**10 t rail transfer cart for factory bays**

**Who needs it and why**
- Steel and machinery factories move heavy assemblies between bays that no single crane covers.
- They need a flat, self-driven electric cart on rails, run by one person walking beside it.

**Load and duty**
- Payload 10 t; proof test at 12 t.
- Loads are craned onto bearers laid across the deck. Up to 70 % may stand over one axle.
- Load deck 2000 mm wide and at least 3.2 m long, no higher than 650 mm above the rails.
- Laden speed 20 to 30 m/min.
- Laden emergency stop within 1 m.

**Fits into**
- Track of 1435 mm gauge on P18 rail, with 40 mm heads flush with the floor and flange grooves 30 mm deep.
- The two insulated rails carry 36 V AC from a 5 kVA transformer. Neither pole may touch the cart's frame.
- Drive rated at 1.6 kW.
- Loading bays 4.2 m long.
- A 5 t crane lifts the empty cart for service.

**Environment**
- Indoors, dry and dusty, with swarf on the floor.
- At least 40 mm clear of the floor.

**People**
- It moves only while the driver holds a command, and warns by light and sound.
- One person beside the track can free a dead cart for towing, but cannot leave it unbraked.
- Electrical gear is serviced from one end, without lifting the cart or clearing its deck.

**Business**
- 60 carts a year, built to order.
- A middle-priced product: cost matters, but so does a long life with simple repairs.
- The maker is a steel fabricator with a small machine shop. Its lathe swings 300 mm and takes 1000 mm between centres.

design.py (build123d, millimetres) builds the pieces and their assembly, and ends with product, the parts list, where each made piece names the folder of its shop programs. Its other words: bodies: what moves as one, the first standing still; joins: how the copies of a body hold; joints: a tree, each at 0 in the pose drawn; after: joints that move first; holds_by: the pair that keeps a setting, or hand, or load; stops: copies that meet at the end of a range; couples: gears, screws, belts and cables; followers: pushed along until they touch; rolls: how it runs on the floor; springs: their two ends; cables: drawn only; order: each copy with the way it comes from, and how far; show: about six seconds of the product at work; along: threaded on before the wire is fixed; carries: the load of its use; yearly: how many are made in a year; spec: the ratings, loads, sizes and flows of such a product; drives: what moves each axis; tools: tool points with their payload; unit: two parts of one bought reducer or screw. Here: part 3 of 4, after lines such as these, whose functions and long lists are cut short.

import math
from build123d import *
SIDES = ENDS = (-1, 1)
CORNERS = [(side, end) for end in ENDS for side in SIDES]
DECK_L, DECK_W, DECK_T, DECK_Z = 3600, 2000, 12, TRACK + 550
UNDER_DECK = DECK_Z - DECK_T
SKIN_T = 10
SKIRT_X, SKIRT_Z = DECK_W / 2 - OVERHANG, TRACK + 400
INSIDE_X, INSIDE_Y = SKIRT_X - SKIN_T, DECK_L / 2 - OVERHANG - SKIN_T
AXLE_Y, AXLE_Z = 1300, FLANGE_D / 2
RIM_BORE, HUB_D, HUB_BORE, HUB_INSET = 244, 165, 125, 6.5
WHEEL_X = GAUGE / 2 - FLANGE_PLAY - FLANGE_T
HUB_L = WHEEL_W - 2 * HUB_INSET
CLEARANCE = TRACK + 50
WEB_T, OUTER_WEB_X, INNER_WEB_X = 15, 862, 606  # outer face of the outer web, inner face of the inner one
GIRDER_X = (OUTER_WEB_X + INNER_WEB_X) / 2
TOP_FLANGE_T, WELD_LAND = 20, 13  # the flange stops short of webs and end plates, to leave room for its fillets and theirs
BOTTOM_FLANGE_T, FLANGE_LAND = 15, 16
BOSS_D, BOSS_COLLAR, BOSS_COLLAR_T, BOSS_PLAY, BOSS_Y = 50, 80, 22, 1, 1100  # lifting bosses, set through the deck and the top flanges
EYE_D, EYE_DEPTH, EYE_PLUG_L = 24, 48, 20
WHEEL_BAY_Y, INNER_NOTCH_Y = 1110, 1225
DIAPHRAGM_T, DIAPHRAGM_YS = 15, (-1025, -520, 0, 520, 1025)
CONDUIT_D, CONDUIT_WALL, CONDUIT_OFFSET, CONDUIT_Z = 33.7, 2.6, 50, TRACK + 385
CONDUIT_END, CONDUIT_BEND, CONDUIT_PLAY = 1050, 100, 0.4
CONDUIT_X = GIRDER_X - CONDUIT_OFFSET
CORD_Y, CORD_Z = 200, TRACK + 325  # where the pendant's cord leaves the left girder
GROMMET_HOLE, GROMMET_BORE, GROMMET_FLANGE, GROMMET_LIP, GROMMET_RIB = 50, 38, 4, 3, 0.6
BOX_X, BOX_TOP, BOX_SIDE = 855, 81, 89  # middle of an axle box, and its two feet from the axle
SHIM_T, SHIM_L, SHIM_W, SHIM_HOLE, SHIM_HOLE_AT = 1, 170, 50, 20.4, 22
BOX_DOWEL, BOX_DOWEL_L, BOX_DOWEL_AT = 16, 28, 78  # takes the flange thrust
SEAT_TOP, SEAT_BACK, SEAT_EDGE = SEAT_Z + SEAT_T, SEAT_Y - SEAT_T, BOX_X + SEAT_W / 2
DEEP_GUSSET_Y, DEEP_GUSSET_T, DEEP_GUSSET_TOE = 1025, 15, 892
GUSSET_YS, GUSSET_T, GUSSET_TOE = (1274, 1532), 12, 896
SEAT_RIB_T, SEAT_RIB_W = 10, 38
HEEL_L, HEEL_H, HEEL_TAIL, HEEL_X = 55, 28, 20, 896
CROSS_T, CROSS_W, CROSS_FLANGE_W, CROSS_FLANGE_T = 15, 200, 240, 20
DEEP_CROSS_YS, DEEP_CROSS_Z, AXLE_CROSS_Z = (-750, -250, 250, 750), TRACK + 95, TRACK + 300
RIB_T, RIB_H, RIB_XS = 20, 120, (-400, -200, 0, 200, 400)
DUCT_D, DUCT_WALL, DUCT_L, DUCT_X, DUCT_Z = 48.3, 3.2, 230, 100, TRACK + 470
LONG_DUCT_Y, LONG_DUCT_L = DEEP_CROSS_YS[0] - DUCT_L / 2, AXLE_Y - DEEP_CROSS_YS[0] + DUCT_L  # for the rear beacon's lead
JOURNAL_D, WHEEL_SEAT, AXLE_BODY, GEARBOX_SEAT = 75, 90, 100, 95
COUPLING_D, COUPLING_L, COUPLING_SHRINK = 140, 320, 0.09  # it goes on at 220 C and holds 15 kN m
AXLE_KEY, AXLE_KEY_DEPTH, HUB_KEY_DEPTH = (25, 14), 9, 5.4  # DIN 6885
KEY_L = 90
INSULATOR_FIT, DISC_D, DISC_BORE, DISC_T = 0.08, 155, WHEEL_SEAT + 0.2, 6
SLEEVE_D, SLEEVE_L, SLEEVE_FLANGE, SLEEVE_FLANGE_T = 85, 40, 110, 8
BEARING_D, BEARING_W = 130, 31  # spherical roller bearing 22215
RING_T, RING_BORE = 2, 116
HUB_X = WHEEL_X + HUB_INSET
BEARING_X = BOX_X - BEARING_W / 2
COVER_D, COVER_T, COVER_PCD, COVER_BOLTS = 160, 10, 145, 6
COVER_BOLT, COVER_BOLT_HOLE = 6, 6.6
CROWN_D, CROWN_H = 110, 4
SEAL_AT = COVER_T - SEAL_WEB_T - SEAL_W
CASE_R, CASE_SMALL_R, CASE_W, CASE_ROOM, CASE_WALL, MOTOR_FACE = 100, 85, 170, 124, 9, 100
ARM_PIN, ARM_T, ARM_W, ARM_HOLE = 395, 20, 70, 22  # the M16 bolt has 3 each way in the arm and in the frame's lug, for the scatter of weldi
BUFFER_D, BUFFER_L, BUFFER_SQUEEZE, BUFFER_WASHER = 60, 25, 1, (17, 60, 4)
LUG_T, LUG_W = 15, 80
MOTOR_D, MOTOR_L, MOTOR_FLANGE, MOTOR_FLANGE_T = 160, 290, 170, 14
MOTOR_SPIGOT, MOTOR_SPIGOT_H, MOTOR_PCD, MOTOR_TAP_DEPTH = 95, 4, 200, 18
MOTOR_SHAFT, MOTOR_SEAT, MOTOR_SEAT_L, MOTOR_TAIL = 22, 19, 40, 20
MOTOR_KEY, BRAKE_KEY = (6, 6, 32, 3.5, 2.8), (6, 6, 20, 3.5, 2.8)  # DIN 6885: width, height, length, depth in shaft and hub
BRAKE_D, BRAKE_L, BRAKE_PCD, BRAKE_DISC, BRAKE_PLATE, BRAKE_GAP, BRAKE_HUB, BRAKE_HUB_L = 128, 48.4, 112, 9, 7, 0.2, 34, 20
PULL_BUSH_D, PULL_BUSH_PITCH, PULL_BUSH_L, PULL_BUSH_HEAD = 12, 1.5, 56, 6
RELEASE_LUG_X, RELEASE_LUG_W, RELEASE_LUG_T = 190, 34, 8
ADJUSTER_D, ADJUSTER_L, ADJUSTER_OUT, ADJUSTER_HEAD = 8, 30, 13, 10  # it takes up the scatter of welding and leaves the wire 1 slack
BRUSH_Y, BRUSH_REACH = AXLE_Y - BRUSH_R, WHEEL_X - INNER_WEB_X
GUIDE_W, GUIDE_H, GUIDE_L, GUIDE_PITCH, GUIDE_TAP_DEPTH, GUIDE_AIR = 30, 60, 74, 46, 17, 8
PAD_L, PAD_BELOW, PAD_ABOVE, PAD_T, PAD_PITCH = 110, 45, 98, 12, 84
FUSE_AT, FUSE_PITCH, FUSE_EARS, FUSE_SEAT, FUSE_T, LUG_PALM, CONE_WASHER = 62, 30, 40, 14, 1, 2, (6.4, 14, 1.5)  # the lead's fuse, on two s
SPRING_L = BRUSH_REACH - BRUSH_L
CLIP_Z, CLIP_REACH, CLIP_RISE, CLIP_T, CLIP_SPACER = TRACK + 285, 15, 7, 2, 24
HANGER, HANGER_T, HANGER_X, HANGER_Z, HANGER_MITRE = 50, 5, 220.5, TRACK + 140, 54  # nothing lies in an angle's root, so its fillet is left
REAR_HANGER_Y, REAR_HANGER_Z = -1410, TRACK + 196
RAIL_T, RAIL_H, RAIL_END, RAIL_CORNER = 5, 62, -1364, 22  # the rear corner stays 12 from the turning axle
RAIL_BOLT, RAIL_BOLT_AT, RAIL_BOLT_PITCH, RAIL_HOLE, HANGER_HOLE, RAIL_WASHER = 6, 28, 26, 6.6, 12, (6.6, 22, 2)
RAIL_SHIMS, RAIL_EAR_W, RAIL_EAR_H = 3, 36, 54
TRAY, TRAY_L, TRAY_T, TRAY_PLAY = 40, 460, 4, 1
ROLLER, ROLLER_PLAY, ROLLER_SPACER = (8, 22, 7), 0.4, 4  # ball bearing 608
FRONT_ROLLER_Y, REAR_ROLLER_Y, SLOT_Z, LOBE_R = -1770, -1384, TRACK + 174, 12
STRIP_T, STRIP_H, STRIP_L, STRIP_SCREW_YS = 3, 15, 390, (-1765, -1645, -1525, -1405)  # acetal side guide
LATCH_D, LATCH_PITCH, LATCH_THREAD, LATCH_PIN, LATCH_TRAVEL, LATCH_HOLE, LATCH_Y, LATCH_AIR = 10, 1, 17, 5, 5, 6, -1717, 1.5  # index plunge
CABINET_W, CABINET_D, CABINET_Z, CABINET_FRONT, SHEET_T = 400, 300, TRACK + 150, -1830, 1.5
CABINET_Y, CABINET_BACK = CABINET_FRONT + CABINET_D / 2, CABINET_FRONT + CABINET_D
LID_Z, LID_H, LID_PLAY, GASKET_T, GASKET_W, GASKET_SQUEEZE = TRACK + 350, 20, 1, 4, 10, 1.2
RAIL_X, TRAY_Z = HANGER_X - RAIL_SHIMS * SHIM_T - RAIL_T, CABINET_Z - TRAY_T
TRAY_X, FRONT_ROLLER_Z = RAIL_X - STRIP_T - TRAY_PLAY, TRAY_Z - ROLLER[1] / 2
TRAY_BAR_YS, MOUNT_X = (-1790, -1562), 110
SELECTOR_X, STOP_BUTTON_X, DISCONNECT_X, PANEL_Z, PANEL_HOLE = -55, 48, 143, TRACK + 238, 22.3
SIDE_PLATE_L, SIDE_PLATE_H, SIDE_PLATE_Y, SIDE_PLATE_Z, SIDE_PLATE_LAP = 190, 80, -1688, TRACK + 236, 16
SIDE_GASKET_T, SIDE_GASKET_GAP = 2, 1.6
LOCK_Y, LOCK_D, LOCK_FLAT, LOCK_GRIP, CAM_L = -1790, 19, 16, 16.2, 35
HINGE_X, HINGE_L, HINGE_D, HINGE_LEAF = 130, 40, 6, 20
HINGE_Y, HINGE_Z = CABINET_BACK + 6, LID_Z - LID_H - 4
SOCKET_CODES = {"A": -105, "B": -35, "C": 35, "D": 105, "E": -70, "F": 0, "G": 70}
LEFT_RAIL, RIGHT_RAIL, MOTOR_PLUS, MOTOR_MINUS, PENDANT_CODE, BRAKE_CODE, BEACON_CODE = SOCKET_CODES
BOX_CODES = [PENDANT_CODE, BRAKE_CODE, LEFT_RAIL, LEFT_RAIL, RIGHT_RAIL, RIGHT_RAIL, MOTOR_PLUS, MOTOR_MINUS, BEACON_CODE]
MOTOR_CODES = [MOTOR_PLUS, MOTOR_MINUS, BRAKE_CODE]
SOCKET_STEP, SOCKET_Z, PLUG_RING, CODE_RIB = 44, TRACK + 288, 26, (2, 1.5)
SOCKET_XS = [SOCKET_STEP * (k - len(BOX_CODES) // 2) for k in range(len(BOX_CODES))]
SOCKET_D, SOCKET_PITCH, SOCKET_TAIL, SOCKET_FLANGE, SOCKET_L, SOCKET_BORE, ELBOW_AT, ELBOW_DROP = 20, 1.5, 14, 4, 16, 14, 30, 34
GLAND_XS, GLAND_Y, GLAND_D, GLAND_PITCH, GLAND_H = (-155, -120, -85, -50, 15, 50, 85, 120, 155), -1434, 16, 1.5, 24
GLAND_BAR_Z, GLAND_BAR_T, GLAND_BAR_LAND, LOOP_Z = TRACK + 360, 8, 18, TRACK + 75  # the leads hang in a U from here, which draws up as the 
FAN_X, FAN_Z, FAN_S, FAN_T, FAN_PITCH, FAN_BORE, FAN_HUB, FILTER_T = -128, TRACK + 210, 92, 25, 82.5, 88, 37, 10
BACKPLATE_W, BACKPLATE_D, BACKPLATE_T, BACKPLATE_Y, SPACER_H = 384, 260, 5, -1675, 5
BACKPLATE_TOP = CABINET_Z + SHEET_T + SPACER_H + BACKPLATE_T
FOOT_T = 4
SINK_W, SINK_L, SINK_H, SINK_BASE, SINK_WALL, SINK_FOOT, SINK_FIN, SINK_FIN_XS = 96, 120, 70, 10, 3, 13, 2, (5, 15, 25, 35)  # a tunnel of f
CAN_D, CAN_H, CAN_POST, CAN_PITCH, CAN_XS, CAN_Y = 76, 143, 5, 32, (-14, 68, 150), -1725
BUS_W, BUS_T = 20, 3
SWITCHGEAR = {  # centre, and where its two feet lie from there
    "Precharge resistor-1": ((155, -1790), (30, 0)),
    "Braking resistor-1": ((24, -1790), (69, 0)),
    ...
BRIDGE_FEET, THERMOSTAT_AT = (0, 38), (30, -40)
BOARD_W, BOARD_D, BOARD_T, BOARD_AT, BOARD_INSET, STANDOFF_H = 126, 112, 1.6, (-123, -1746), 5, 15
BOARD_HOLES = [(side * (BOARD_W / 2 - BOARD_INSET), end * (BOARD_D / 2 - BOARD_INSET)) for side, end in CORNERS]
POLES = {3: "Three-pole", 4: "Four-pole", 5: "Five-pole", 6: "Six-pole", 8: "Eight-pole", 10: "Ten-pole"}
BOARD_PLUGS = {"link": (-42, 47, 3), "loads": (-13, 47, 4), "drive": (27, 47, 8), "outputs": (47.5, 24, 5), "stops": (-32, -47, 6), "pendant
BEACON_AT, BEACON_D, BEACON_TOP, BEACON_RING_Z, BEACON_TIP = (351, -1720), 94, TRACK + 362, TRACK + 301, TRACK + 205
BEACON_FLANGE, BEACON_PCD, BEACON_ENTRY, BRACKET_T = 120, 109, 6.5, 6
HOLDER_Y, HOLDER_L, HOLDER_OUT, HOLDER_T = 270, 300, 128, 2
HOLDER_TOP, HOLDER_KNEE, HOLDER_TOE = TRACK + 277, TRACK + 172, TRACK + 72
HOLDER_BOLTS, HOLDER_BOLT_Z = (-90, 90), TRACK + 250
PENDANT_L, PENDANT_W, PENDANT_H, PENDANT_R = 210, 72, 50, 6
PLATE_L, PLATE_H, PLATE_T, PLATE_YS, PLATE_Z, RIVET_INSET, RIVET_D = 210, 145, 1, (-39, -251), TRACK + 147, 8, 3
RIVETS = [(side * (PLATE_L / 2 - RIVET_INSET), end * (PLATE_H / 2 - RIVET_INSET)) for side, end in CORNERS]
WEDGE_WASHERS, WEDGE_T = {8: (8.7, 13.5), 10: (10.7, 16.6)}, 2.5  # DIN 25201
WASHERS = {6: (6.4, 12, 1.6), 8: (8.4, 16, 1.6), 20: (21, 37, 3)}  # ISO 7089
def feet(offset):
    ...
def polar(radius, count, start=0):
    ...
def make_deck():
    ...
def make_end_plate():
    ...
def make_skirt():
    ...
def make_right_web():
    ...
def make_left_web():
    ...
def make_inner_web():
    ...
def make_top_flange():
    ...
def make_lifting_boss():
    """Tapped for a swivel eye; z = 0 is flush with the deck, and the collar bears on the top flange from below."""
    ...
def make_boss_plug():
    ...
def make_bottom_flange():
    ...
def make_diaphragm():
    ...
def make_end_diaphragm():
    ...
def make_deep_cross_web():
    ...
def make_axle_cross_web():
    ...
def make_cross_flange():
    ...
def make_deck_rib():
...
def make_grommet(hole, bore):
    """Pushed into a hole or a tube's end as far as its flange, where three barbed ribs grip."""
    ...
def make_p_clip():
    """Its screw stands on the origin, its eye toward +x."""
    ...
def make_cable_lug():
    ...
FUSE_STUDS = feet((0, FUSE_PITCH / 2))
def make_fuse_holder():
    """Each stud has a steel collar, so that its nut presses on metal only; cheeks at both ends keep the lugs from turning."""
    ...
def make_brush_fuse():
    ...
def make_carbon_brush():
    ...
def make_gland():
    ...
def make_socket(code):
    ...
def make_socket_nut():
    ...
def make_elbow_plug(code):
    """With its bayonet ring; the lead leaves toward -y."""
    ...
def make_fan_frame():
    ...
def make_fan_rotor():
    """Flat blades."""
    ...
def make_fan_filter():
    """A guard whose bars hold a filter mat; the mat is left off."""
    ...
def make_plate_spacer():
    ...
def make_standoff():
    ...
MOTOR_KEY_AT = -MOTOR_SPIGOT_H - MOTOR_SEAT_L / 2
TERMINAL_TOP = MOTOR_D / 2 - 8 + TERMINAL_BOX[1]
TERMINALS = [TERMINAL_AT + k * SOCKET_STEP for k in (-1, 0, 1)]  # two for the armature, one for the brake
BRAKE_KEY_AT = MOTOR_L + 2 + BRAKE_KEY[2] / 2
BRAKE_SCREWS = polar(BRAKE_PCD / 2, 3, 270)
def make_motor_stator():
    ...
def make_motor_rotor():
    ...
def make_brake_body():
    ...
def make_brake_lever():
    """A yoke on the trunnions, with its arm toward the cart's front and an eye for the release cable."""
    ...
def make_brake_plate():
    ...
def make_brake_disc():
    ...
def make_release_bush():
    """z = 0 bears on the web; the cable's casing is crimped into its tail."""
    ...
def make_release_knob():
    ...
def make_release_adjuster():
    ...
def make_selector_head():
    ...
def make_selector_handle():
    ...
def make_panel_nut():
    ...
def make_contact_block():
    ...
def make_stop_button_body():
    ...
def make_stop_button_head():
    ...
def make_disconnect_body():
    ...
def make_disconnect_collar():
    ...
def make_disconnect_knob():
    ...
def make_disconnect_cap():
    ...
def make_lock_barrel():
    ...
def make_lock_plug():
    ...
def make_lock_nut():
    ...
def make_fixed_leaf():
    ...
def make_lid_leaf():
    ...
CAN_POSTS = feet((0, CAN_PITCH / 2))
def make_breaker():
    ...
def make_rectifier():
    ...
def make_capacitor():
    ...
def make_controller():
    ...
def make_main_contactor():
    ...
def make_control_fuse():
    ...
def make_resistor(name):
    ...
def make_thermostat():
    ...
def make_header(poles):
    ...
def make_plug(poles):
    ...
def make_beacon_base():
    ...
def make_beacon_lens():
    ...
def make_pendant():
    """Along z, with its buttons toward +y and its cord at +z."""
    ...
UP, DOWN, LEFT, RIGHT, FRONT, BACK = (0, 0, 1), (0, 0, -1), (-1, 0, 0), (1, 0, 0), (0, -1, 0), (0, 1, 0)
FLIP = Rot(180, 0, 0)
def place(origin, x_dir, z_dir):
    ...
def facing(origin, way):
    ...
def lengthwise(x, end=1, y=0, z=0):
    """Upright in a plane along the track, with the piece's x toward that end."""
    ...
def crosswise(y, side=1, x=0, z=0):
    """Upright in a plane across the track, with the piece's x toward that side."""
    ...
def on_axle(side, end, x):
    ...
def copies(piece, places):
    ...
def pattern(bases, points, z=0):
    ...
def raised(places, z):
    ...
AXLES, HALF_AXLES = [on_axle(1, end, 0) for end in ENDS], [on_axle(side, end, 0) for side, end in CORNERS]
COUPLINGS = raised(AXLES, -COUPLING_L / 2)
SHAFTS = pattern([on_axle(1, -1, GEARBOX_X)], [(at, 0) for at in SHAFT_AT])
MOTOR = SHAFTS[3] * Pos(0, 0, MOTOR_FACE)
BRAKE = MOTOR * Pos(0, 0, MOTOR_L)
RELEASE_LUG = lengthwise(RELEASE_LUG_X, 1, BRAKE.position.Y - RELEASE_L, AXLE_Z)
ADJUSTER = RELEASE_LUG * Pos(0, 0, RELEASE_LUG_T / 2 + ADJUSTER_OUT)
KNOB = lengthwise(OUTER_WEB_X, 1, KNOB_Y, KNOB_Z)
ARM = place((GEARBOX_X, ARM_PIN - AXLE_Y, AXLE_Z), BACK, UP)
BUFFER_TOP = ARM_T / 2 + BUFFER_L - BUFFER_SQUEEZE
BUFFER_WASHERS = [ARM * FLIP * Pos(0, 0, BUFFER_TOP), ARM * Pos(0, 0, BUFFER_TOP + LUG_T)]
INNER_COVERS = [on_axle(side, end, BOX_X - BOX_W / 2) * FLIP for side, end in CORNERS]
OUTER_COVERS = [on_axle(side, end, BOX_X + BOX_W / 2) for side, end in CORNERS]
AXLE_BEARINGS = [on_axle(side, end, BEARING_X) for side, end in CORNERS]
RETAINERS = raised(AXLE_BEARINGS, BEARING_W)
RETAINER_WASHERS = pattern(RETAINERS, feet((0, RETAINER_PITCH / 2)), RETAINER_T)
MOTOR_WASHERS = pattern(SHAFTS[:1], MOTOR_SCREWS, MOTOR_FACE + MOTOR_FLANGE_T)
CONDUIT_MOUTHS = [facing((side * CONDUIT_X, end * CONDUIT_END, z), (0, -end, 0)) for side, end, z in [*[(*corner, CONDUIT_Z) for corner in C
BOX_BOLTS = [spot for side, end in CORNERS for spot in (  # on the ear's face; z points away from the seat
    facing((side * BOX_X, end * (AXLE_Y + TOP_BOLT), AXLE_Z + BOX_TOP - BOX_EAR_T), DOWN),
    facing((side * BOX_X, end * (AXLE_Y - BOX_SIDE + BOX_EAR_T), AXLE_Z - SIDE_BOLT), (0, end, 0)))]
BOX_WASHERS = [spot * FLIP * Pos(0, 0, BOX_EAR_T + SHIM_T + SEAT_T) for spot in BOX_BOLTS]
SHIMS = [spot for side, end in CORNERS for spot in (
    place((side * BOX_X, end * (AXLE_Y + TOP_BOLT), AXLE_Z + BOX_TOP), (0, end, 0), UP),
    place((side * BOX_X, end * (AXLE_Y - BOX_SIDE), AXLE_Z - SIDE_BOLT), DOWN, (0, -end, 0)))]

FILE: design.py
BRUSHES = [lengthwise(side * INNER_WEB_X, side, end * BRUSH_Y, AXLE_Z) for side, end in CORNERS]
PAD_BACKS = [spot * Pos(0, 0, -PAD_T) * Rot(0, 180, 0) for spot in BRUSHES]
FUSES = pattern(PAD_BACKS, [(0, FUSE_AT)])
LUGS = [spot * Pos(*at, FUSE_SEAT + FUSE_T) * Rot(0, 0, turn) for at, turn in zip(FUSE_STUDS, (0, 180)) for spot in FUSES]  # of the leads, then of the pigtails
CLIPS = [place((side * (INNER_WEB_X - CLIP_SPACER), end * (BRUSH_Y - CLIP_REACH), CLIP_Z), (0, end, 0), (-side, 0, 0)) for side, end in CORNERS]
CROSS_FACE = (CROSS_W - CROSS_T) / 2
SELECTOR, STOP_BUTTON, DISCONNECT = [crosswise(CABINET_FRONT, 1, x, PANEL_Z) for x in (SELECTOR_X, STOP_BUTTON_X, DISCONNECT_X)]
SIDE_PLATE = lengthwise(CABINET_W / 2 + SIDE_GASKET_GAP, 1, SIDE_PLATE_Y, SIDE_PLATE_Z)
LATCH = lengthwise(TRAY_X + LATCH_AIR + LATCH_THREAD, 1, LATCH_Y, SLOT_Z)
EAR_FACES = [lengthwise(side * (RAIL_X + RAIL_T), side, y, z) for side in SIDES for y, z in RAIL_EARS]
RAIL_WASHERS = pattern(EAR_FACES, RAIL_BOLT_PAIR, RAIL_SHIMS * SHIM_T + HANGER_T)
STRIPS = [lengthwise(side * RAIL_X, -side, STRIP_Y, TRAY_Z + STRIP_H / 2) for side in SIDES]
FRONT_ROLLERS = [lengthwise(side * (RAIL_X - ROLLER_SPACER), -side, FRONT_ROLLER_Y, FRONT_ROLLER_Z) for side in SIDES]
REAR_ROLLERS = [lengthwise(side * (TRAY_X + ROLLER_SPACER), side, REAR_ROLLER_Y, SLOT_Z) for side in SIDES]
ROLLERS = FRONT_ROLLERS + REAR_ROLLERS
FAN, FILTER = crosswise(CABINET_BACK - SHEET_T, 1, FAN_X, FAN_Z), crosswise(CABINET_BACK, -1, FAN_X, FAN_Z)
BOX_SOCKETS = [crosswise(CABINET_BACK, -1, x, SOCKET_Z) for x in SOCKET_XS]
MOTOR_SOCKETS = [place((MOTOR * Pos(0, TERMINAL_TOP, z)).position, LEFT, UP) for z in TERMINALS]
CODED = {code: [spot for spot, its in zip(BOX_SOCKETS + MOTOR_SOCKETS, BOX_CODES + MOTOR_CODES) if its == code] for code in SOCKET_CODES}
LOCK = place((0, LOCK_Y, LID_Z), FRONT, UP)
HINGES = [lengthwise(side * HINGE_X, 1, HINGE_Y, HINGE_Z) for side in SIDES]
GEAR_AT = {name: Pos(*centre, BACKPLATE_TOP) for name, (centre, _) in SWITCHGEAR.items()}
SINK_TOP = GEAR_AT["Heat sink-1"] * Pos(0, 0, SINK_H)
GEAR_AT["Rectifier-1"] = SINK_TOP
THERMOSTAT = SINK_TOP * Pos(THERMOSTAT_AT)
CANS = [GEAR_AT[f"Capacitor-{k}"] for k in (1, 2, 3)]
BUS_WASHERS = pattern(CANS, CAN_POSTS, CAN_H + CAN_POST + BUS_T)
BOARD = Pos(*BOARD_AT, BACKPLATE_TOP + STANDOFF_H)
HEADER_AT = {count: [BOARD * Pos(x, y, BOARD_T) for x, y, poles in BOARD_PLUGS.values() if poles == count] for count in POLES}
BEACONS = [Pos(*BEACON_AT, BEACON_TOP), Pos(BEACON_AT[0], -BEACON_AT[1], BEACON_TOP) * Rot(0, 0, 180)]
BOSSES = [Pos(side * GIRDER_X, end * BOSS_Y, DECK_Z) for side, end in CORNERS]
HOLDER = crosswise(HOLDER_Y, -1, -OUTER_WEB_X)
HOLDER_SLOPE = math.atan2(HOLDER_KNEE - HOLDER_TOE, HOLDER_OUT)
PENDANT_UPHILL = (HOLDER_T + PENDANT_R + (HOLDER_T + PENDANT_H - PENDANT_R) * math.sin(HOLDER_SLOPE)) / math.cos(HOLDER_SLOPE) + PENDANT_W / 2 - PENDANT_R
PENDANT = HOLDER * Pos(0, HOLDER_TOE, -35) * Rot(0, 0, math.degrees(HOLDER_SLOPE)) * Pos(PENDANT_UPHILL, HOLDER_T + PENDANT_H / 2, 0)  # on the slope, against the back
PLATES = [lengthwise(-OUTER_WEB_X, -1, y, PLATE_Z) for y in PLATE_YS]


if __name__ == "__main__":
    assembly = Compound(children=[
        Pos(0, 0, DECK_Z - DECK_T / 2) * make_deck(),  # Deck-1
        *copies(make_end_plate(), [crosswise(end * (INSIDE_Y + SKIN_T / 2)) for end in ENDS]),  # End plate
        *copies(make_skirt(), [lengthwise(side * (SKIRT_X - SKIN_T / 2), z=(SKIRT_Z + UNDER_DECK) / 2) for side in SIDES]),  # Skirt
        lengthwise(WEB_T / 2 - OUTER_WEB_X) * make_left_web(),  # Left web-1
        lengthwise(OUTER_WEB_X - WEB_T / 2) * make_right_web(),  # Right web-1
        *copies(make_inner_web(), [lengthwise(side * (INNER_WEB_X + WEB_T / 2)) for side in SIDES]),  # Inner web
        *copies(make_top_flange(), [Pos(side * GIRDER_X, 0, UNDER_DECK - TOP_FLANGE_T / 2) for side in SIDES]),  # Top flange
        *copies(make_lifting_boss(), BOSSES),  # Lifting boss
        *copies(make_boss_plug(), raised(BOSSES, -1)),  # Boss plug
        *copies(make_bottom_flange(), [place((0, 0, CLEARANCE + BOTTOM_FLANGE_T / 2), (0, -side, 0), UP) for side in SIDES]),  # Bottom flange
        *copies(make_diaphragm(), [crosswise(y, side, side * GIRDER_X) for y in DIAPHRAGM_YS for side in SIDES]),  # Diaphragm
        *copies(make_end_diaphragm(), [crosswise(end * GUSSET_YS[1], side, side * GIRDER_X) for side, end in CORNERS]),  # End diaphragm
        *copies(make_deep_cross_web(), [crosswise(y + end * CROSS_FACE) for y in DEEP_CROSS_YS for end in ENDS]),  # Deep cross web
        *copies(make_axle_cross_web(), [crosswise(end * AXLE_Y + side * CROSS_FACE) for side, end in CORNERS]),  # Axle cross web
        *copies(make_cross_flange(), [Pos(0, y, DEEP_CROSS_Z + CROSS_FLANGE_T / 2) for y in DEEP_CROSS_YS] + [Pos(0, end * AXLE_Y, AXLE_CROSS_Z + CROSS_FLANGE_T / 2) for end in ENDS]),  # Cross flange
        *copies(make_deck_rib(), [crosswise(0, 1, x, UNDER_DECK - RIB_H / 2) for x in RIB_XS]),  # Deck rib
        *copies(make_girder_conduit(), [facing((side * CONDUIT_X, -CONDUIT_END, CONDUIT_Z), BACK) for side in SIDES]),  # Girder conduit
        Pos(-CONDUIT_X, -CONDUIT_END, CORD_Z) * make_pendant_conduit(),  # Pendant conduit-1
        *copies(make_cable_duct(), [facing((side * DUCT_X, -AXLE_Y - DUCT_L / 2, DUCT_Z), BACK) for side in SIDES]),  # Cable duct
        facing((DUCT_X, LONG_DUCT_Y, DUCT_Z), BACK) * make_long_duct(),  # Long duct-1
        *copies(make_bearing_seat(), [lengthwise(side * BOX_X, end) for side, end in CORNERS]),  # Bearing seat
        *copies(make_deep_gusset(), [crosswise(end * DEEP_GUSSET_Y, side) for side, end in CORNERS]),  # Deep gusset
        *copies(make_wheel_gusset(), [crosswise(end * y, side) for y in GUSSET_YS for side, end in CORNERS]),  # Wheel gusset
        *copies(make_seat_rib(), [place((side * (OUTER_WEB_X + SEAT_RIB_W / 2), 0, AXLE_Z), (0, end, 0), UP) for side, end in CORNERS]),  # Seat rib
        *copies(make_seat_heel(), [lengthwise(side * HEEL_X, end, end * SEAT_BACK, CLEARANCE) for side, end in CORNERS]),  # Seat heel
        ARM * Pos(0, 0, BUFFER_TOP + LUG_T / 2) * make_torque_lug(),  # Torque lug-1
        RELEASE_LUG * make_release_lug(),  # Release lug-1
        Pos(0, GLAND_Y, GLAND_BAR_Z) * make_gland_bar(),  # Gland bar-1

        *copies(make_beacon_bracket(), raised(BEACONS, BRACKET_T / 2)),  # Beacon bracket
        Pos(-HANGER_X, -INSIDE_Y, HANGER_Z) * make_left_hanger(),  # Left hanger-1
        Pos(HANGER_X, -INSIDE_Y, HANGER_Z) * make_right_hanger(),  # Right hanger-1
        *copies(make_rear_hanger(), [Pos(-HANGER_X, REAR_HANGER_Y, AXLE_CROSS_Z) * Rot(0, 180, 0), Pos(HANGER_X, REAR_HANGER_Y, REAR_HANGER_Z)]),  # Rear hanger
        *copies(make_drawer_rail(), [lengthwise(side * (RAIL_X + RAIL_T / 2)) for side in SIDES]),  # Drawer rail
        *copies(make_rail_shim(), [spot for k in range(RAIL_SHIMS) for spot in raised(EAR_FACES, k * SHIM_T)]),  # Rail shim
        *copies(make_button_screw(RAIL_BOLT, 30), [spot * FLIP for spot in pattern(EAR_FACES, RAIL_BOLT_PAIR, -RAIL_T)]),  # Rail screw
        *copies(make_rail_washer(), RAIL_WASHERS),  # Rail washer
        *copies(make_nut(RAIL_BOLT), raised(RAIL_WASHERS, RAIL_WASHER[2])),  # Rail nut

        HALF_AXLES[0] * make_drive_axle(),  # Drive axle-1
        *copies(make_half_axle(), HALF_AXLES[1:]),  # Half axle
        *copies(make_axle_coupling(), COUPLINGS),  # Axle coupling
        *copies(make_port_plug(), raised([spot * port.location for spot in COUPLINGS for port in RELEASE_PORTS], -1)),  # Port plug
        *copies(make_wheel(), [on_axle(side, end, WHEEL_X) * Rot(0, 0, 180) for side, end in CORNERS]),  # Wheel
        *copies(make_insulating_sleeve(), [on_axle(side, end, HUB_X) for side, end in CORNERS]),  # Insulating sleeve
        *copies(make_insulating_disc(), [on_axle(side, end, x) for x in (HUB_X - DISC_T, HUB_X + HUB_L) for side, end in CORNERS]),  # Insulating disc
        *copies(make_key(*AXLE_KEY, KEY_L), [spot * Rot(0, 0, turn) * Pos(d / 2 - AXLE_KEY_DEPTH, 0, WHEEL_KEYWAY[1]) for turn, d in ((0, WHEEL_SEAT), (180, HUB_BORE)) for spot in HALF_AXLES]),  # Wheel key
        *copies(make_seal_sleeve(), raised(AXLE_BEARINGS, -SLEEVE_L)),  # Seal sleeve
        *copies(make_lip_seal(), raised(INNER_COVERS, SEAL_AT)),  # Lip seal
        *copies(make_inner_ring(JOURNAL_D, BEARING_D, BEARING_W), AXLE_BEARINGS),  # Axle bearing inner
        *copies(make_outer_ring(JOURNAL_D, BEARING_D, BEARING_W), AXLE_BEARINGS),  # Axle bearing outer
        *copies(make_locating_ring(), [on_axle(-1, end, x) for x in (BEARING_X - RING_T, BEARING_X + BEARING_W) for end in ENDS]),  # Locating ring
        *copies(make_retainer(), RETAINERS),  # Retainer
        *copies(make_wedge_washer(10), RETAINER_WASHERS),  # Retainer washer
        *copies(make_hex_bolt(10, 25), raised(RETAINER_WASHERS, WEDGE_T)),  # Retainer bolt
        *copies(make_axle_box(), [lengthwise(side * BOX_X, end, end * AXLE_Y, AXLE_Z) for side, end in CORNERS]),  # Axle box
        *copies(make_inner_cover(), INNER_COVERS),  # Inner cover
        *copies(make_outer_cover(), OUTER_COVERS),  # Outer cover
        *copies(make_hex_bolt(COVER_BOLT, 80), pattern(OUTER_COVERS, polar(COVER_PCD / 2, COVER_BOLTS), COVER_T)),  # Cover bolt
        *copies(make_dowel(), [Pos(side * BOX_X, end * (AXLE_Y + BOX_DOWEL_AT), SEAT_TOP - BOX_DOWEL_L) for side, end in CORNERS]),  # Axle box dowel
        *copies(make_grease_nipple(), raised(OUTER_COVERS, COVER_T + CROWN_H)),  # Grease nipple
        *copies(make_shim(), SHIMS),  # Shim
        *copies(make_hex_bolt(20, 70), BOX_BOLTS),  # Axle box bolt
        *copies(make_washer(20), BOX_WASHERS),  # Axle box washer
        *copies(make_nut(20), raised(BOX_WASHERS, WASHERS[20][2])),  # Axle box nut

        SHAFTS[0] * make_gearbox_case(),  # Gearbox case-1
        SHAFTS[0] * make_gearbox_output(),  # Gearbox output-1
        SHAFTS[1] * make_gearbox_third_shaft(),  # Gearbox third shaft-1
        SHAFTS[2] * make_gearbox_second_shaft(),  # Gearbox second shaft-1
        SHAFTS[3] * make_gearbox_input(),  # Gearbox input-1
        SHAFTS[0] * Pos(GEARBOX_SEAT / 2 - AXLE_KEY_DEPTH, 0, 0) * make_key(*AXLE_KEY, KEY_L),  # Gearbox key-1
        HALF_AXLES[0] * Pos(0, 0, COUPLING_L / 2) * make_long_spacer(),  # Long spacer-1
        MOTOR * Pos(MOTOR_SEAT / 2 - MOTOR_KEY[3], 0, MOTOR_KEY_AT) * make_key(*MOTOR_KEY[:3]),  # Motor key-1
        MOTOR * Pos(MOTOR_TAIL / 2 - BRAKE_KEY[3], 0, BRAKE_KEY_AT) * make_key(*BRAKE_KEY[:3]),  # Brake key-1
        MOTOR * make_motor_stator(),  # Motor stator-1
        MOTOR * make_motor_rotor(),  # Motor rotor-1
        *copies(make_wedge_washer(8), MOTOR_WASHERS),  # Motor washer
        *copies(make_cap_screw(8, 30), raised(MOTOR_WASHERS, WEDGE_T)),  # Motor screw
        BRAKE * make_brake_body(),  # Brake body-1
        BRAKE * make_brake_plate(),  # Brake plate-1
        BRAKE * make_brake_disc(),  # Brake disc-1
        BRAKE * make_brake_lever(),  # Brake lever-1
        *copies(make_cap_screw(6, 60), pattern([BRAKE], BRAKE_SCREWS, BRAKE_L)),  # Brake screw
        ADJUSTER * make_release_adjuster(),  # Release adjuster-1
        RELEASE_LUG * Pos(0, 0, RELEASE_LUG_T / 2) * make_plain_nut(ADJUSTER_D),  # Adjuster nut-1
        KNOB * make_release_bush(),  # Release bush-1
        KNOB * make_release_knob(),  # Release knob-1
        *copies(make_buffer(), raised([ARM * FLIP, ARM], (ARM_T - BUFFER_SQUEEZE) / 2)),  # Arm buffer
        *copies(make_buffer_washer(), BUFFER_WASHERS),  # Arm washer
        BUFFER_WASHERS[0] * Pos(0, 0, BUFFER_WASHER[2]) * make_hex_bolt(16, 120),  # Arm bolt-1
        BUFFER_WASHERS[1] * Pos(0, 0, BUFFER_WASHER[2]) * make_nut(16),  # Arm nut-1

        *copies(make_brush_pad(), BRUSHES),  # Brush pad
        *copies(make_brush_guide(), BRUSHES),  # Brush guide
        *copies(make_brush_spring(), BRUSHES),  # Brush spring
        *copies(make_carbon_brush(), raised(BRUSHES, SPRING_L)),  # Carbon brush
        *copies(make_washer(6), pattern(PAD_BACKS, feet((0, GUIDE_PITCH / 2)))),  # Guide washer
        *copies(make_cap_screw(6, 25), pattern(PAD_BACKS, feet((0, GUIDE_PITCH / 2)), WASHERS[6][2])),  # Guide screw
        *copies(make_fuse_holder(), FUSES),  # Fuse holder
        *copies(make_cap_screw(5, 12), pattern(FUSES, feet((FUSE_EARS / 2, 0)), FOOT_T)),  # Fuse holder screw
        *copies(make_brush_fuse(), raised(FUSES, FUSE_SEAT)),  # Brush fuse
        *copies(make_cable_lug(), LUGS),  # Cable lug
        *copies(make_cone_washer(), raised(LUGS, LUG_PALM)),  # Stud washer
        *copies(make_plain_nut(6), raised(LUGS, LUG_PALM + CONE_WASHER[2])),  # Stud nut
        *copies(make_washer(8), pattern(PAD_BACKS, feet((PAD_PITCH / 2, 0)))),  # Pad washer
        *copies(make_hex_bolt(8, 25), pattern(PAD_BACKS, feet((PAD_PITCH / 2, 0)), WASHERS[8][2])),  # Pad bolt
        *copies(make_p_clip(), CLIPS),  # Cable clip
        *copies(make_clip_spacer(), raised(CLIPS, -CLIP_SPACER)),  # Clip spacer
        *copies(make_cap_screw(5, 35), raised(CLIPS, CLIP_T)),  # Clip screw
        *copies(make_grommet(GROMMET_HOLE, GROMMET_BORE), [lengthwise(side * INNER_WEB_X, side, end * WHEEL_BAY_Y, CONDUIT_Z) for side, end in CORNERS]),  # Grommet
        *copies(make_grommet(CONDUIT_D - 2 * CONDUIT_WALL, 24), CONDUIT_MOUTHS),  # Conduit bush
        *copies(make_grommet(DUCT_D - 2 * DUCT_WALL, 37), [facing((side * DUCT_X, end * DUCT_L / 2 - AXLE_Y, DUCT_Z), (0, -end, 0)) for side, end in CORNERS]
                + [facing((DUCT_X, y, DUCT_Z), way) for y, way in ((LONG_DUCT_Y, BACK), (LONG_DUCT_Y + LONG_DUCT_L, FRONT))]),  # Duct bush
        lengthwise(-OUTER_WEB_X, -1, CORD_Y, CORD_Z) * make_gland(),  # Cord gland-1
        *copies(make_gland(), [facing((x, GLAND_Y, GLAND_BAR_Z), DOWN) for x in GLAND_XS]),  # Gland

        crosswise(CABINET_FRONT + TRAY_L, 1, -TRAY_X, TRAY_Z) * make_left_tray_side(),  # Left tray side-1
        crosswise(CABINET_FRONT + TRAY_L, 1, TRAY_X, TRAY_Z) * make_right_tray_side(),  # Right tray side-1
        *copies(make_tray_bar(), [Pos(0, y, CABINET_Z - TRAY_T / 2) for y in TRAY_BAR_YS]),  # Tray bar
        crosswise(CABINET_FRONT - TRAY_T / 2, z=CABINET_Z) * make_tray_lip(),  # Tray lip-1
        *copies(make_guide_strip(), STRIPS),  # Guide strip
        *copies(make_strip_screw(), pattern(STRIPS, STRIP_HOLES, STRIP_T - 0.2)),  # Strip screw
        *copies(make_roller_spacer(), raised(ROLLERS, -ROLLER_SPACER) + raised(ROLLERS, ROLLER[2])),  # Roller spacer
        *copies(make_inner_ring(*ROLLER), ROLLERS),  # Roller inner
        *copies(make_outer_ring(*ROLLER), ROLLERS),  # Roller outer
        *copies(make_cap_screw(8, 20), raised(FRONT_ROLLERS, ROLLER[2] + ROLLER_SPACER)),  # Front roller screw
        *copies(make_cap_screw(8, 30), raised(REAR_ROLLERS, ROLLER[2] + ROLLER_SPACER)),  # Rear roller screw
        *copies(make_nut(8), raised([spot * FLIP for spot in REAR_ROLLERS], ROLLER_SPACER + TRAY_T)),  # Roller nut
        LATCH * make_latch_body(),  # Latch body-1
        LATCH * make_latch_pin(),  # Latch pin-1
        lengthwise(RAIL_X + RAIL_T, 1, LATCH_Y, SLOT_Z) * make_latch_nut(),  # Latch nut-1
        Pos(0, CABINET_Y, CABINET_Z) * make_control_box(),  # Control box-1
        Pos(0, CABINET_Y, LID_Z) * Rot(0, 180, 0) * make_box_lid(),  # Box lid-1
        Pos(0, CABINET_Y, LID_Z - SHEET_T - GASKET_T) * make_lid_gasket(),  # Lid gasket-1
        *copies(make_fixed_leaf(), HINGES),  # Hinge fixed leaf
        *copies(make_lid_leaf(), HINGES),  # Hinge lid leaf
        *copies(make_button_screw(4, 6), [facing((x, CABINET_BACK + SHEET_T, z), BACK) for x, z in HINGE_SCREWS]),  # Hinge screw
        *copies(make_clinch_nut(), [facing((x, CABINET_BACK - SHEET_T, z), FRONT) for x, z in HINGE_SCREWS]),  # Hinge nut
        lengthwise(0, 1, CABINET_FRONT + SHEET_T, CATCH_Z) * make_lock_catch(),  # Lock catch-1
        LOCK * make_lock_barrel(),  # Lock barrel-1
        LOCK * Rot(0, 0, -90) * make_lock_plug(),  # Lock plug-1
        LOCK * make_lock_nut(),  # Lock nut-1
        SIDE_PLATE * make_side_plate(),  # Side plate-1
        SIDE_PLATE * Pos(0, 0, -(SIDE_GASKET_T + SIDE_GASKET_GAP) / 2) * make_side_gasket(),  # Side gasket-1
        *copies(make_button_screw(4, 10), pattern([SIDE_PLATE], SIDE_SCREWS, SHEET_T)),  # Side plate screw
        *copies(make_nut(4), pattern([SIDE_PLATE * FLIP], SIDE_SCREWS, SIDE_GASKET_GAP + SHEET_T)),  # Side plate nut
        *copies(make_socket(LEFT_RAIL), CODED[LEFT_RAIL]),  # Power socket A
        *copies(make_elbow_plug(LEFT_RAIL), CODED[LEFT_RAIL]),  # Power plug A
        *copies(make_socket(RIGHT_RAIL), CODED[RIGHT_RAIL]),  # Power socket B
        *copies(make_elbow_plug(RIGHT_RAIL), CODED[RIGHT_RAIL]),  # Power plug B
        *copies(make_socket(MOTOR_PLUS), CODED[MOTOR_PLUS]),  # Power socket C
        *copies(make_elbow_plug(MOTOR_PLUS), CODED[MOTOR_PLUS]),  # Power plug C
        *copies(make_socket(MOTOR_MINUS), CODED[MOTOR_MINUS]),  # Power socket D
        *copies(make_elbow_plug(MOTOR_MINUS), CODED[MOTOR_MINUS]),  # Power plug D
        *copies(make_socket(PENDANT_CODE), CODED[PENDANT_CODE]),  # Signal socket E
        *copies(make_elbow_plug(PENDANT_CODE), CODED[PENDANT_CODE]),  # Signal plug E
        *copies(make_socket(BRAKE_CODE), CODED[BRAKE_CODE]),  # Signal socket F
        *copies(make_elbow_plug(BRAKE_CODE), CODED[BRAKE_CODE]),  # Signal plug F
        *copies(make_socket(BEACON_CODE), CODED[BEACON_CODE]),  # Signal socket G
        *copies(make_elbow_plug(BEACON_CODE), CODED[BEACON_CODE]),  # Signal plug G
        *copies(make_socket_nut(), raised([spot * FLIP for spot in BOX_SOCKETS], SHEET_T)),  # Socket nut
        FAN * make_fan_frame(),  # Fan frame-1
        FAN * make_fan_rotor(),  # Fan rotor-1
        FILTER * make_fan_filter(),  # Fan filter-1
        *copies(make_cap_screw(4, 45), pattern([FILTER], FAN_SCREWS, FILTER_T)),  # Fan screw
        *copies(make_nut(4), pattern([FAN], FAN_SCREWS, FAN_T)),  # Fan nut
        SELECTOR * make_selector_head(),  # Selector head-1
        SELECTOR * make_selector_handle(),  # Selector handle-1
        SELECTOR * make_panel_nut(),  # Selector nut-1
        SELECTOR * make_contact_block(),  # Selector contacts-1
        STOP_BUTTON * make_stop_button_body(),  # Stop button body-1
        STOP_BUTTON * make_stop_button_head(),  # Stop button head-1
        STOP_BUTTON * make_panel_nut(),  # Stop button nut-1
        STOP_BUTTON * make_contact_block(),  # Stop button contacts-1
        DISCONNECT * make_disconnect_body(),  # Disconnect body-1
        DISCONNECT * make_disconnect_collar(),  # Disconnect collar-1
        DISCONNECT * make_disconnect_knob(),  # Disconnect knob-1
        DISCONNECT * make_disconnect_cap(),  # Disconnect cap-1
        *copies(make_plate_spacer(), [Pos(x, y, CABINET_Z + SHEET_T) for x, y in MOUNTS]),  # Plate spacer
        Pos(0, BACKPLATE_Y, BACKPLATE_TOP) * make_backplate(),  # Backplate-1
        *copies(make_cap_screw(6, 25), [Pos(x, y, BACKPLATE_TOP) for x, y in MOUNTS]),  # Mounting screw
        *copies(make_nut(6), [Pos(x, y, TRAY_Z) * FLIP for x, y in MOUNTS]),  # Mounting nut
        GEAR_AT["Breaker-1"] * make_breaker(),  # Breaker-1
        GEAR_AT["Heat sink-1"] * make_heat_sink(),  # Heat sink-1
        SINK_TOP * make_rectifier(),  # Rectifier-1
        THERMOSTAT * make_thermostat(),  # Thermostat-1
        *copies(make_capacitor(), CANS),  # Capacitor
        *copies(make_bus_bar(), pattern(CANS[1:2], CAN_POSTS, CAN_H + CAN_POST)),  # Bus bar
        *copies(make_cone_washer(), BUS_WASHERS),  # Bus bar washer
        *copies(make_cap_screw(6, 14), raised(BUS_WASHERS, CONE_WASHER[2])),  # Bus bar screw
        GEAR_AT["Controller-1"] * make_controller(),  # Controller-1
        GEAR_AT["Main contactor-1"] * make_main_contactor(),  # Main contactor-1
        GEAR_AT["Control fuse-1"] * make_control_fuse(),  # Control fuse-1
        GEAR_AT["Precharge resistor-1"] * make_resistor("Precharge"),  # Precharge resistor-1
        GEAR_AT["Braking resistor-1"] * make_resistor("Braking"),  # Braking resistor-1
        *copies(make_cap_screw(5, 10), [Pos(x, y, BACKPLATE_TOP + FOOT_T) for spots in SWITCHGEAR_FEET.values() for x, y in spots] + pattern([SINK_TOP], feet(BRIDGE_FEET), FOOT_T)),  # Switchgear screw
        *copies(make_standoff(), [Pos(x, y, BACKPLATE_TOP) for x, y in STANDOFFS]),  # Standoff
        BOARD * make_control_board(),  # Control board-1
        *copies(make_cap_screw(3, 6), pattern([BOARD], BOARD_HOLES, BOARD_T)),  # Board screw
        *copies(make_header(3), HEADER_AT[3]),  # Three-pole header
        *copies(make_header(4), HEADER_AT[4]),  # Four-pole header
        *copies(make_header(5), HEADER_AT[5]),  # Five-pole header
        *copies(make_header(6), HEADER_AT[6]),  # Six-pole header
        *copies(make_header(8), HEADER_AT[8]),  # Eight-pole header
        *copies(make_header(10), HEADER_AT[10]),  # Ten-pole header
        *copies(make_plug(3), HEADER_AT[3]),  # Three-pole plug
        *copies(make_plug(4), HEADER_AT[4]),  # Four-pole plug
        *copies(make_plug(5), HEADER_AT[5]),  # Five-pole plug
        *copies(make_plug(6), HEADER_AT[6]),  # Six-pole plug
        *copies(make_plug(8), HEADER_AT[8]),  # Eight-pole plug
        *copies(make_plug(10), HEADER_AT[10]),  # Ten-pole plug

        *copies(make_beacon_base(), BEACONS),  # Beacon base
        *copies(make_beacon_lens(), BEACONS),  # Beacon lens
        *copies(make_cap_screw(4, 10), [spot * FLIP for spot in pattern(BEACONS, polar(BEACON_PCD / 2, 3, 90), -5)]),  # Beacon screw
        HOLDER * make_holder_trough(),  # Holder trough-1
        *copies(make_holder_end(), [HOLDER * Pos(0, 0, end * (HOLDER_L - HOLDER_T) / 2) for end in ENDS]),  # Holder end
        *copies(make_hex_bolt(8, 16), [facing((-OUTER_WEB_X - HOLDER_T, HOLDER_Y + y, HOLDER_BOLT_Z), LEFT) for y in HOLDER_BOLTS]),  # Holder bolt
        PENDANT * make_pendant(),  # Pendant-1
        *copies(make_data_plate(), PLATES),  # Data plate
        *copies(make_drive_rivet(), pattern(PLATES, RIVETS, PLATE_T)),  # Drive rivet
    ])


# ---- The product's description

YELLOW, BLACK, GREY, BLUE = "#e3b000 paint", "#26262a paint", "#cfcfc6 paint", "#3a86a8 paint"
STEEL, AXLE_STEEL = "mild steel S235", "alloy steel 42CrMo4"


def made(material, finish, *names):
    return {name: {"folder": name.lower().replace(" ", "_"), "material": material, "finish": finish} for name in names}


def bought(name, material, finish, grams, *threads):
    return {"bought": name, "material": material, "finish": finish, "grams": grams, **({"threads": list(threads)} if threads else {})}


def thread(male, d, pitch, start, end, at=(0, 0)):
    return {"male": male, "d": d, "pitch": pitch, "from": [*at, start], "to": [*at, end]}


def nth(name, *numbers):
    return [f"{name}-{k}" for k in numbers]


def all_of(name, count, first=1):
    return nth(name, *range(first, first + count))


def put(names, way, travel, **more):
    return {"put": names, "from": way, "travel": travel, **more}


def point(spot, x=0, y=0, z=0):
    return list((spot * Pos(x, y, z)).position)


MOTOR_NAME = "brushed permanent-magnet DC traction motor 36 V 1.6 kW 1500 rpm, flange 170, shaft 19 x 40, tail shaft 20, with terminal box"
GEARBOX_NAME = "shaft-mounted three-stage helical gearbox, i = 56.3, 1000 N m, hollow shaft 95, with torque arm and motor flange, filled with oil"
BRAKE_NAME = "spring-applied brake, size 16 N m set to 9 N m, 24 V 30 W, bore 20, 128 x 48.4, with spring-return hand release"
RELEASE_NAME = "Bowden pull cable with ball knob and panel bush M12 x 1.5, wire 2, travel 26, not locking"
CONNECTORS = {  # kind, name, and grams of the plug
    **{code: ("Power", f"single-pole bayonet connector 120 A, coding {code}: M20 panel socket and angled plug for 16 mm2", 38) for code in (LEFT_RAIL, RIGHT_RAIL, MOTOR_PLUS, MOTOR_MINUS)},
    **{code: ("Signal", f"{poles}-pole bayonet connector 5 A, coding {code}: M20 panel socket and angled plug", 26) for code, poles in ((PENDANT_CODE, 12), (BRAKE_CODE, 3), (BEACON_CODE, 2))},
}
FAN_NAME = "axial fan 92 x 92 x 25, 24 V 3 W, 87 m3/h"
SELECTOR_NAME = "on-off selector switch for a 22 mm hole, one make contact 10 A"
STOP_NAME = "latching emergency stop push button for a 22 mm hole, 40 mm head, one break contact 10 A"
DISCONNECT_NAME = "emergency disconnect switch 80 V DC 125 A, push off, pull on, with an auxiliary break contact 5 A"
LOCK_NAME = "quarter-turn cam lock, barrel 19 x 16, cam 35, for 1.5 mm sheet"
HINGE_NAME = "cranked cabinet hinge 40 mm, one leaf to weld on and one to screw on"
LATCH_NAME = "index plunger M10x1, pin 5, travel 5, with rest position"
BEACON_NAME = "warning beacon with sounder 24 V 5 W, two cable entries"

PIECES = {
    **made(STEEL, YELLOW, "Deck", "End plate", "Skirt", "Left web", "Right web", "Inner web", "Top flange", "Bottom flange", "Diaphragm", "End diaphragm",
           "Deep cross web", "Axle cross web", "Cross flange", "Deck rib", "Girder conduit", "Pendant conduit", "Cable duct", "Long duct", "Bearing seat", "Deep gusset", "Lifting boss",
           "Wheel gusset", "Seat rib", "Seat heel", "Torque lug", "Release lug", "Gland bar", "Beacon bracket", "Left hanger", "Right hanger", "Rear hanger", "Drawer rail",
           "Left tray side", "Right tray side", "Tray bar", "Tray lip"),
    **made(STEEL, "steel", "Locating ring"),
    **made("steel C45", "zinc steel", "Retainer"),
    **made(AXLE_STEEL, BLACK, "Drive axle", "Half axle"),
    **made(AXLE_STEEL, "blackened steel", "Axle coupling"),
    **made("steel C45", "steel", "Seal sleeve"),
    **made("steel C45", "zinc steel", "Long spacer"),
    "Wheel": {"folder": "wheel", "material": AXLE_STEEL, "finish": "#4a4642 paint", "inside": "#8c2118 paint"},
    **made("cast steel", BLACK, "Axle box"),
    **made("cast iron", BLACK, "Inner cover", "Outer cover"),
    **made("acetal (POM)", "white plastic", "Guide strip"),
    **made("copper", "copper", "Bus bar"),
    **made("phenolic laminate", "#9a6a2e plastic", "Insulating sleeve", "Insulating disc", "Brush pad"),
    **made("stainless steel 304", "stainless steel", "Shim", "Rail shim", "Brush spring"),
    **made("brass C360", "brass", "Brush guide"),
    **made("steel DC01", GREY, "Control box", "Box lid", "Lock catch", "Side plate"),
    **made("steel DC01", BLUE, "Holder trough", "Holder end"),
    **made(STEEL, "zinc steel", "Backplate"),
    **made("aluminium 6063-T6", "aluminium", "Heat sink"),
    **made("aluminium 5052-H32", "aluminium", "Data plate"),
    **made("foam", "black foam", "Lid gasket"),
    **made("rubber", "black rubber", "Side gasket"),
    **made("FR4", "green", "Control board"),

    **{name: {"bought": standard} for name, standard in {
        "Retainer bolt": "ISO4017 M10x25", "Cover bolt": "ISO4017 M6x80", "Axle box bolt": "ISO4017 M20x70", "Axle box washer": "ISO7089 M20", "Axle box nut": "ISO7040 M20",
        "Axle box dowel": "ISO2338 16x28", "Port plug": "ISO4026 M8x8", "Motor screw": "ISO4762 M8x30", "Brake screw": "ISO4762 M6x60",
        "Arm bolt": "ISO4017 M16x120", "Arm nut": "ISO7040 M16", "Guide screw": "ISO4762 M6x25", "Pad washer": "ISO7089 M8", "Pad bolt": "ISO4017 M8x25",
        "Clip screw": "ISO4762 M5x35", "Side plate screw": "ISO7380 M4x10", "Side plate nut": "ISO10511 M4", "Mounting screw": "ISO4762 M6x25",
        "Switchgear screw": "ISO4762 M5x10", "Board screw": "ISO4762 M3x6", "Beacon screw": "ISO4762 M4x10", "Holder bolt": "ISO4017 M8x16",
        "Hinge screw": "ISO7380 M4x6", "Hinge nut": "CLINCH M4", "Guide washer": "ISO7089 M6", "Fuse holder screw": "ISO4762 M5x12", "Stud nut": "ISO4032 M6",
        "Mounting nut": "ISO7040 M6", "Latch nut": "ISO4035 M10x1", "Strip screw": "ISO10642 M3x6", "Bus bar screw": "ISO4762 M6x14",
        "Front roller screw": "ISO4762 M8x20", "Rear roller screw": "ISO4762 M8x30", "Roller nut": "ISO7040 M8", "Roller inner": "BEARING 608", "Roller outer": "BEARING 608",
        "Fan screw": "ISO4762 M4x45", "Fan nut": "ISO10511 M4", "Rail screw": "ISO7380 M6x30", "Rail nut": "ISO7040 M6", "Adjuster nut": "ISO4032 M8"}.items()},
    "Axle bearing inner": bought("spherical roller bearing 22215, 75 x 130 x 31", "bearing steel 100Cr6", "steel", 560),
    "Axle bearing outer": bought("spherical roller bearing 22215, 75 x 130 x 31", "bearing steel 100Cr6", "steel", 1140),
    **{f"{name} washer": bought(f"wedge lock washer pair M{d}, DIN 25201", "hardened steel, zinc flake", "zinc steel", grams)
       for name, d, grams in (("Retainer", 10, 2.2), ("Motor", 8, 1.5))},
    "Lip seal": bought("rotary shaft seal 85 x 100 x 9, type A, nbr", "rubber NBR", "black rubber", 28),
    **{f"{name} key": bought("parallel key 25 x 14 x 90, DIN 6885 A", "steel C45", "steel", 233) for name in ("Wheel", "Gearbox")},
    "Brake key": bought("parallel key 6 x 6 x 20, DIN 6885 A", "steel C45", "steel", 5),
    "Motor key": bought("parallel key 6 x 6 x 32, DIN 6885 A", "steel C45", "steel", 9),
    "Grease nipple": bought("straight grease nipple M10 x 1, DIN 71412", "zinc steel", "zinc steel", 6, thread(True, 10, 1, -5.5, 0)),
    "Gearbox case": bought(GEARBOX_NAME, "cast iron", "#26262a paint", 36000, *[thread(False, 8, 1.25, MOTOR_FACE, MOTOR_FACE - MOTOR_TAP_DEPTH, at) for at in MOTOR_SCREWS]),
    **{f"Gearbox {part}": bought(GEARBOX_NAME, "case-hardening steel 16MnCr5", "steel", grams) for part, grams in (("output", 10000), ("third shaft", 3900), ("second shaft", 2300), ("input", 350))},
    "Arm buffer": bought("rubber buffer for a torque arm, 60 x 25, bore 16.5", "rubber NR", "black rubber", 80),
    "Arm washer": bought("large washer 17 x 60 x 4, for M16", "zinc steel", "zinc steel", 82),
    "Motor stator": bought(MOTOR_NAME, "steel", "#26262a paint", 22000, *[thread(False, 6, 1, MOTOR_L, MOTOR_L - 16, at) for at in BRAKE_SCREWS],
                           *[{"male": False, "d": SOCKET_D, "pitch": SOCKET_PITCH, "from": [0, TERMINAL_TOP, z], "to": [0, TERMINAL_TOP - SOCKET_TAIL - 4, z]} for z in TERMINALS]),
    "Motor rotor": bought(MOTOR_NAME, "steel", "steel", 10000),
    "Brake body": bought(BRAKE_NAME, STEEL, "zinc steel", 1718),
    "Brake plate": bought(BRAKE_NAME, STEEL, "nitrided grey steel", 626),
    "Brake disc": bought(BRAKE_NAME, "steel hub, aluminium disc with linings", "black linings", 255),
    "Brake lever": bought(BRAKE_NAME, STEEL, "zinc steel", 200),
    "Release bush": bought(RELEASE_NAME, "zinc steel", "zinc steel", 35, thread(True, PULL_BUSH_D, PULL_BUSH_PITCH, -WEB_T, 0)),
    "Release knob": bought(RELEASE_NAME, "stainless steel stem, with a bakelite knob", "#c0282c plastic", 35),
    "Release adjuster": bought("slotted adjusting screw M8 x 30 for a Bowden cable of 6", "zinc steel", "zinc steel", 13, thread(True, ADJUSTER_D, 1.25, -ADJUSTER_L, 0)),
    "Fuse holder": bought("holder for a bolt-down fuse, two steel studs M6 at 30", "PBT-GF30 with steel studs", "black plastic", 45,
                          *[thread(True, 6, 1, FUSE_SEAT, FUSE_SEAT + 13, at) for at in FUSE_STUDS]),
    "Brush fuse": bought("bolt-down fuse 80 A 58 V, holes M6 at 30", "copper", "tin", 5),
    **{name: bought("conical spring washer M6, DIN 6796", "spring steel", "zinc steel", 1.4) for name in ("Stud washer", "Bus bar washer")},
    "Clip spacer": bought("spacer sleeve 10 x 5.3 x 24, steel", "zinc steel", "zinc steel", 11),
    "Rail washer": bought("large washer 6.6 x 22 x 2, DIN 440, for M6", "zinc steel", "zinc steel", 5.4),
    "Roller spacer": bought("spacer sleeve 12 x 8.2 x 4, steel", "zinc steel", "zinc steel", 1.9),
    "Carbon brush": bought("copper-graphite brush 20 x 32 x 45, 75 A, with a 16 mm2 pigtail", "graphite", "dark grey", 130),
    "Cable lug": bought("tubular cable lug 16 mm2, M6", "copper", "tin", 9),
    "Cable clip": bought("rubber-lined P-clip for 8 mm cable, M5 hole", "zinc steel", "zinc steel", 6),
    "Grommet": bought("ribbed push-in rubber grommet for a 50 mm hole, bore 38, 15 long", "rubber EPDM", "black rubber", 22),
    "Conduit bush": bought("ribbed push-in rubber end bush for tube 33.7 x 2.6", "rubber EPDM", "black rubber", 6),
    "Duct bush": bought("ribbed push-in rubber end bush for tube 48.3 x 3.2", "rubber EPDM", "black rubber", 9),
    **{name: bought("brass cable gland M16 x 1.5 with strain relief, for cable of 4.5 to 10 mm", "brass, nickel plated", "nickel", 32, thread(True, GLAND_D, GLAND_PITCH, -8, 0))
       for name in ("Cord gland", "Gland")},
    "Latch body": bought(LATCH_NAME, "zinc steel", "zinc steel", 10, thread(True, LATCH_D, LATCH_PITCH, -1, -LATCH_THREAD)),
    "Latch pin": bought(LATCH_NAME, "steel pin, blackened, with a pa6 knob", "black", 10),
    "Hinge fixed leaf": bought(HINGE_NAME, STEEL, GREY, 14),
    "Hinge lid leaf": bought(HINGE_NAME, STEEL, GREY, 12),
    "Lock barrel": bought(LOCK_NAME, "zinc die-cast", "black paint", 18, thread(True, LOCK_D, 1, 0, -16)),
    "Lock plug": bought(LOCK_NAME, "zinc die-cast, with a zinc steel cam", "black paint", 22),
    "Lock nut": bought(LOCK_NAME, "zinc steel", "zinc steel", 3, thread(False, LOCK_D, 1, -SHEET_T, -SHEET_T - 3)),
    **{f"{kind} socket {code}": bought(name, "pa6 with silvered contacts", "black plastic", 22, thread(True, SOCKET_D, SOCKET_PITCH, -SOCKET_TAIL, 0))
       for code, (kind, name, _) in CONNECTORS.items()},
    **{f"{kind} plug {code}": bought(name, "pa6 with silvered contacts", "black plastic", grams) for code, (kind, name, grams) in CONNECTORS.items()},
    "Socket nut": bought("lock nut M20 x 1.5, brass", "brass, nickel plated", "nickel", 8, thread(False, SOCKET_D, SOCKET_PITCH, 0, 5)),
    "Fan frame": bought(FAN_NAME, "PBT-GF30", "black plastic", 60),
    "Fan rotor": bought(FAN_NAME, "PBT-GF30", "black plastic", 35),
    "Fan filter": bought("finger guard with filter mat for a 92 mm fan", "pa6", "black plastic", 28),
    "Selector head": bought(SELECTOR_NAME, "pa6", "chrome", 12, thread(True, 22, 1.5, -0.5, -16)),
    "Selector handle": bought(SELECTOR_NAME, "pa6", "black plastic", 7),
    "Selector nut": bought(SELECTOR_NAME, "pa6", "grey plastic", 2.5, thread(False, 22, 1.5, -SHEET_T, -SHEET_T - 5)),
    "Selector contacts": bought(SELECTOR_NAME, "pa6", "grey plastic", 20),
    "Stop button body": bought(STOP_NAME, "pa6", "chrome", 14, thread(True, 22, 1.5, -0.5, -16)),
    "Stop button head": bought(STOP_NAME, "pa6", "#d8342c plastic", 12),
    "Stop button nut": bought(STOP_NAME, "pa6", "grey plastic", 2.5, thread(False, 22, 1.5, -SHEET_T, -SHEET_T - 5)),
    "Stop button contacts": bought(STOP_NAME, "pa6", "grey plastic", 20),
    "Disconnect body": bought(DISCONNECT_NAME, "pa6", "black plastic", 340, thread(True, 22, 1.5, 0, 8.5)),
    "Disconnect collar": bought(DISCONNECT_NAME, "pa6", "black plastic", 4, thread(False, 22, 1.5, 0, 10)),
    "Disconnect knob": bought(DISCONNECT_NAME, "pa6", "#c0282c plastic", 45),
    "Disconnect cap": bought(DISCONNECT_NAME, "pa6", "dark grey plastic", 2),
    "Plate spacer": bought("spacer sleeve 12 x 6.4 x 5, steel", "zinc steel", "zinc steel", 3),
    "Standoff": bought("hexagon standoff M3 x 15, male-female, 5.5 across flats, brass", "brass", "brass", 3, thread(True, 3, 0.5, -6, 0), thread(False, 3, 0.5, STANDOFF_H, STANDOFF_H - 7)),
    **{f"{name} {part}": bought(f"pluggable terminal block, {poles} poles, pitch 5, 12 A: upright header and plug", "pa6 with tinned brass contacts", "green plastic", grams * poles)
       for poles, name in POLES.items() for part, grams in (("header", 0.5), ("plug", 1.7))},
    "Breaker": bought("circuit breaker, 2 poles, 100 A, panel mount", "pa6", "white plastic", 320),
    "Rectifier": bought("bridge rectifier module 150 A 400 V", "PBT-GF30", "black plastic", 200),
    "Thermostat": bought("disc thermostat, opens at 90 C, 10 A, stud M4", "brass and phenolic", "black plastic", 7, thread(True, 4, 0.7, -6, 0)),
    "Capacitor": bought("electrolytic capacitor 47000 uF 100 V, 30 A ripple, 76 x 143, terminals M6, with foot clamp", "aluminium", "dark blue plastic", 900,
                        *[thread(False, 6, 1, CAN_H + CAN_POST, CAN_H + CAN_POST - 10, at) for at in CAN_POSTS]),
    "Controller": bought("four-quadrant controller for permanent-magnet DC motors, 24 to 72 V, 150 A, with limits of current and output voltage, ramps, 30 A braking chopper, "
                         "under-voltage cut-out, drivers for main contactor and brake, and neutral start", "aluminium", "black paint", 1100),
    "Main contactor": bought("DC contactor 150 A, coil 24 V 8 W", "PBT-GF30", "black plastic", 380),
    "Control fuse": bought("two-pole fuse holder with fuses 10 x 38, 6 A, panel mount", "pa6", "white plastic", 110),
    "Precharge resistor": bought("aluminium-clad resistor 10 ohm 50 W", "aluminium", "aluminium", 35),
    "Braking resistor": bought("aluminium-clad braking resistor 3.3 ohm 150 W, bears ten times that for 5 s", "aluminium", "aluminium", 320),
    "Beacon base": bought(BEACON_NAME, "ABS", "#e4e2dc plastic", 260),
    "Beacon lens": bought(BEACON_NAME, "PC", "#b8202a plastic", 90),
    "Pendant": bought("pendant control station 24 V: start, forward, reverse, speed, and a stop with two break contacts", "ABS", "black plastic", 480),
    "Boss plug": bought("flush steel plug M24 x 20 with hexagon socket 12", "zinc steel", "zinc steel", 60, thread(True, EYE_D, 3, -EYE_PLUG_L, 0)),
    "Drive rivet": bought("round-head grooved pin ISO8746 3 x 8", "stainless steel 304", "stainless steel", 0.6),
}

OUTER_WEBS = ["Left web-1", "Right web-1"]
FRONT_HANGERS, TRAY_SIDES = ["Left hanger-1", "Right hanger-1"], ["Left tray side-1", "Right tray side-1"]
CROSS_WEBS = all_of("Deep cross web", 8) + all_of("Axle cross web", 4)
AXLE_OF = ["Drive axle-1", *all_of("Half axle", 3)]
GEARBOX = [f"Gearbox {part}-1" for part in ("case", "output", "third shaft", "second shaft", "input")]
HEADERS, BOARD_CONNECTORS = [[copy for poles, name in POLES.items() for copy in all_of(f"{name} {part}", len(HEADER_AT[poles]))] for part in ("header", "plug")]
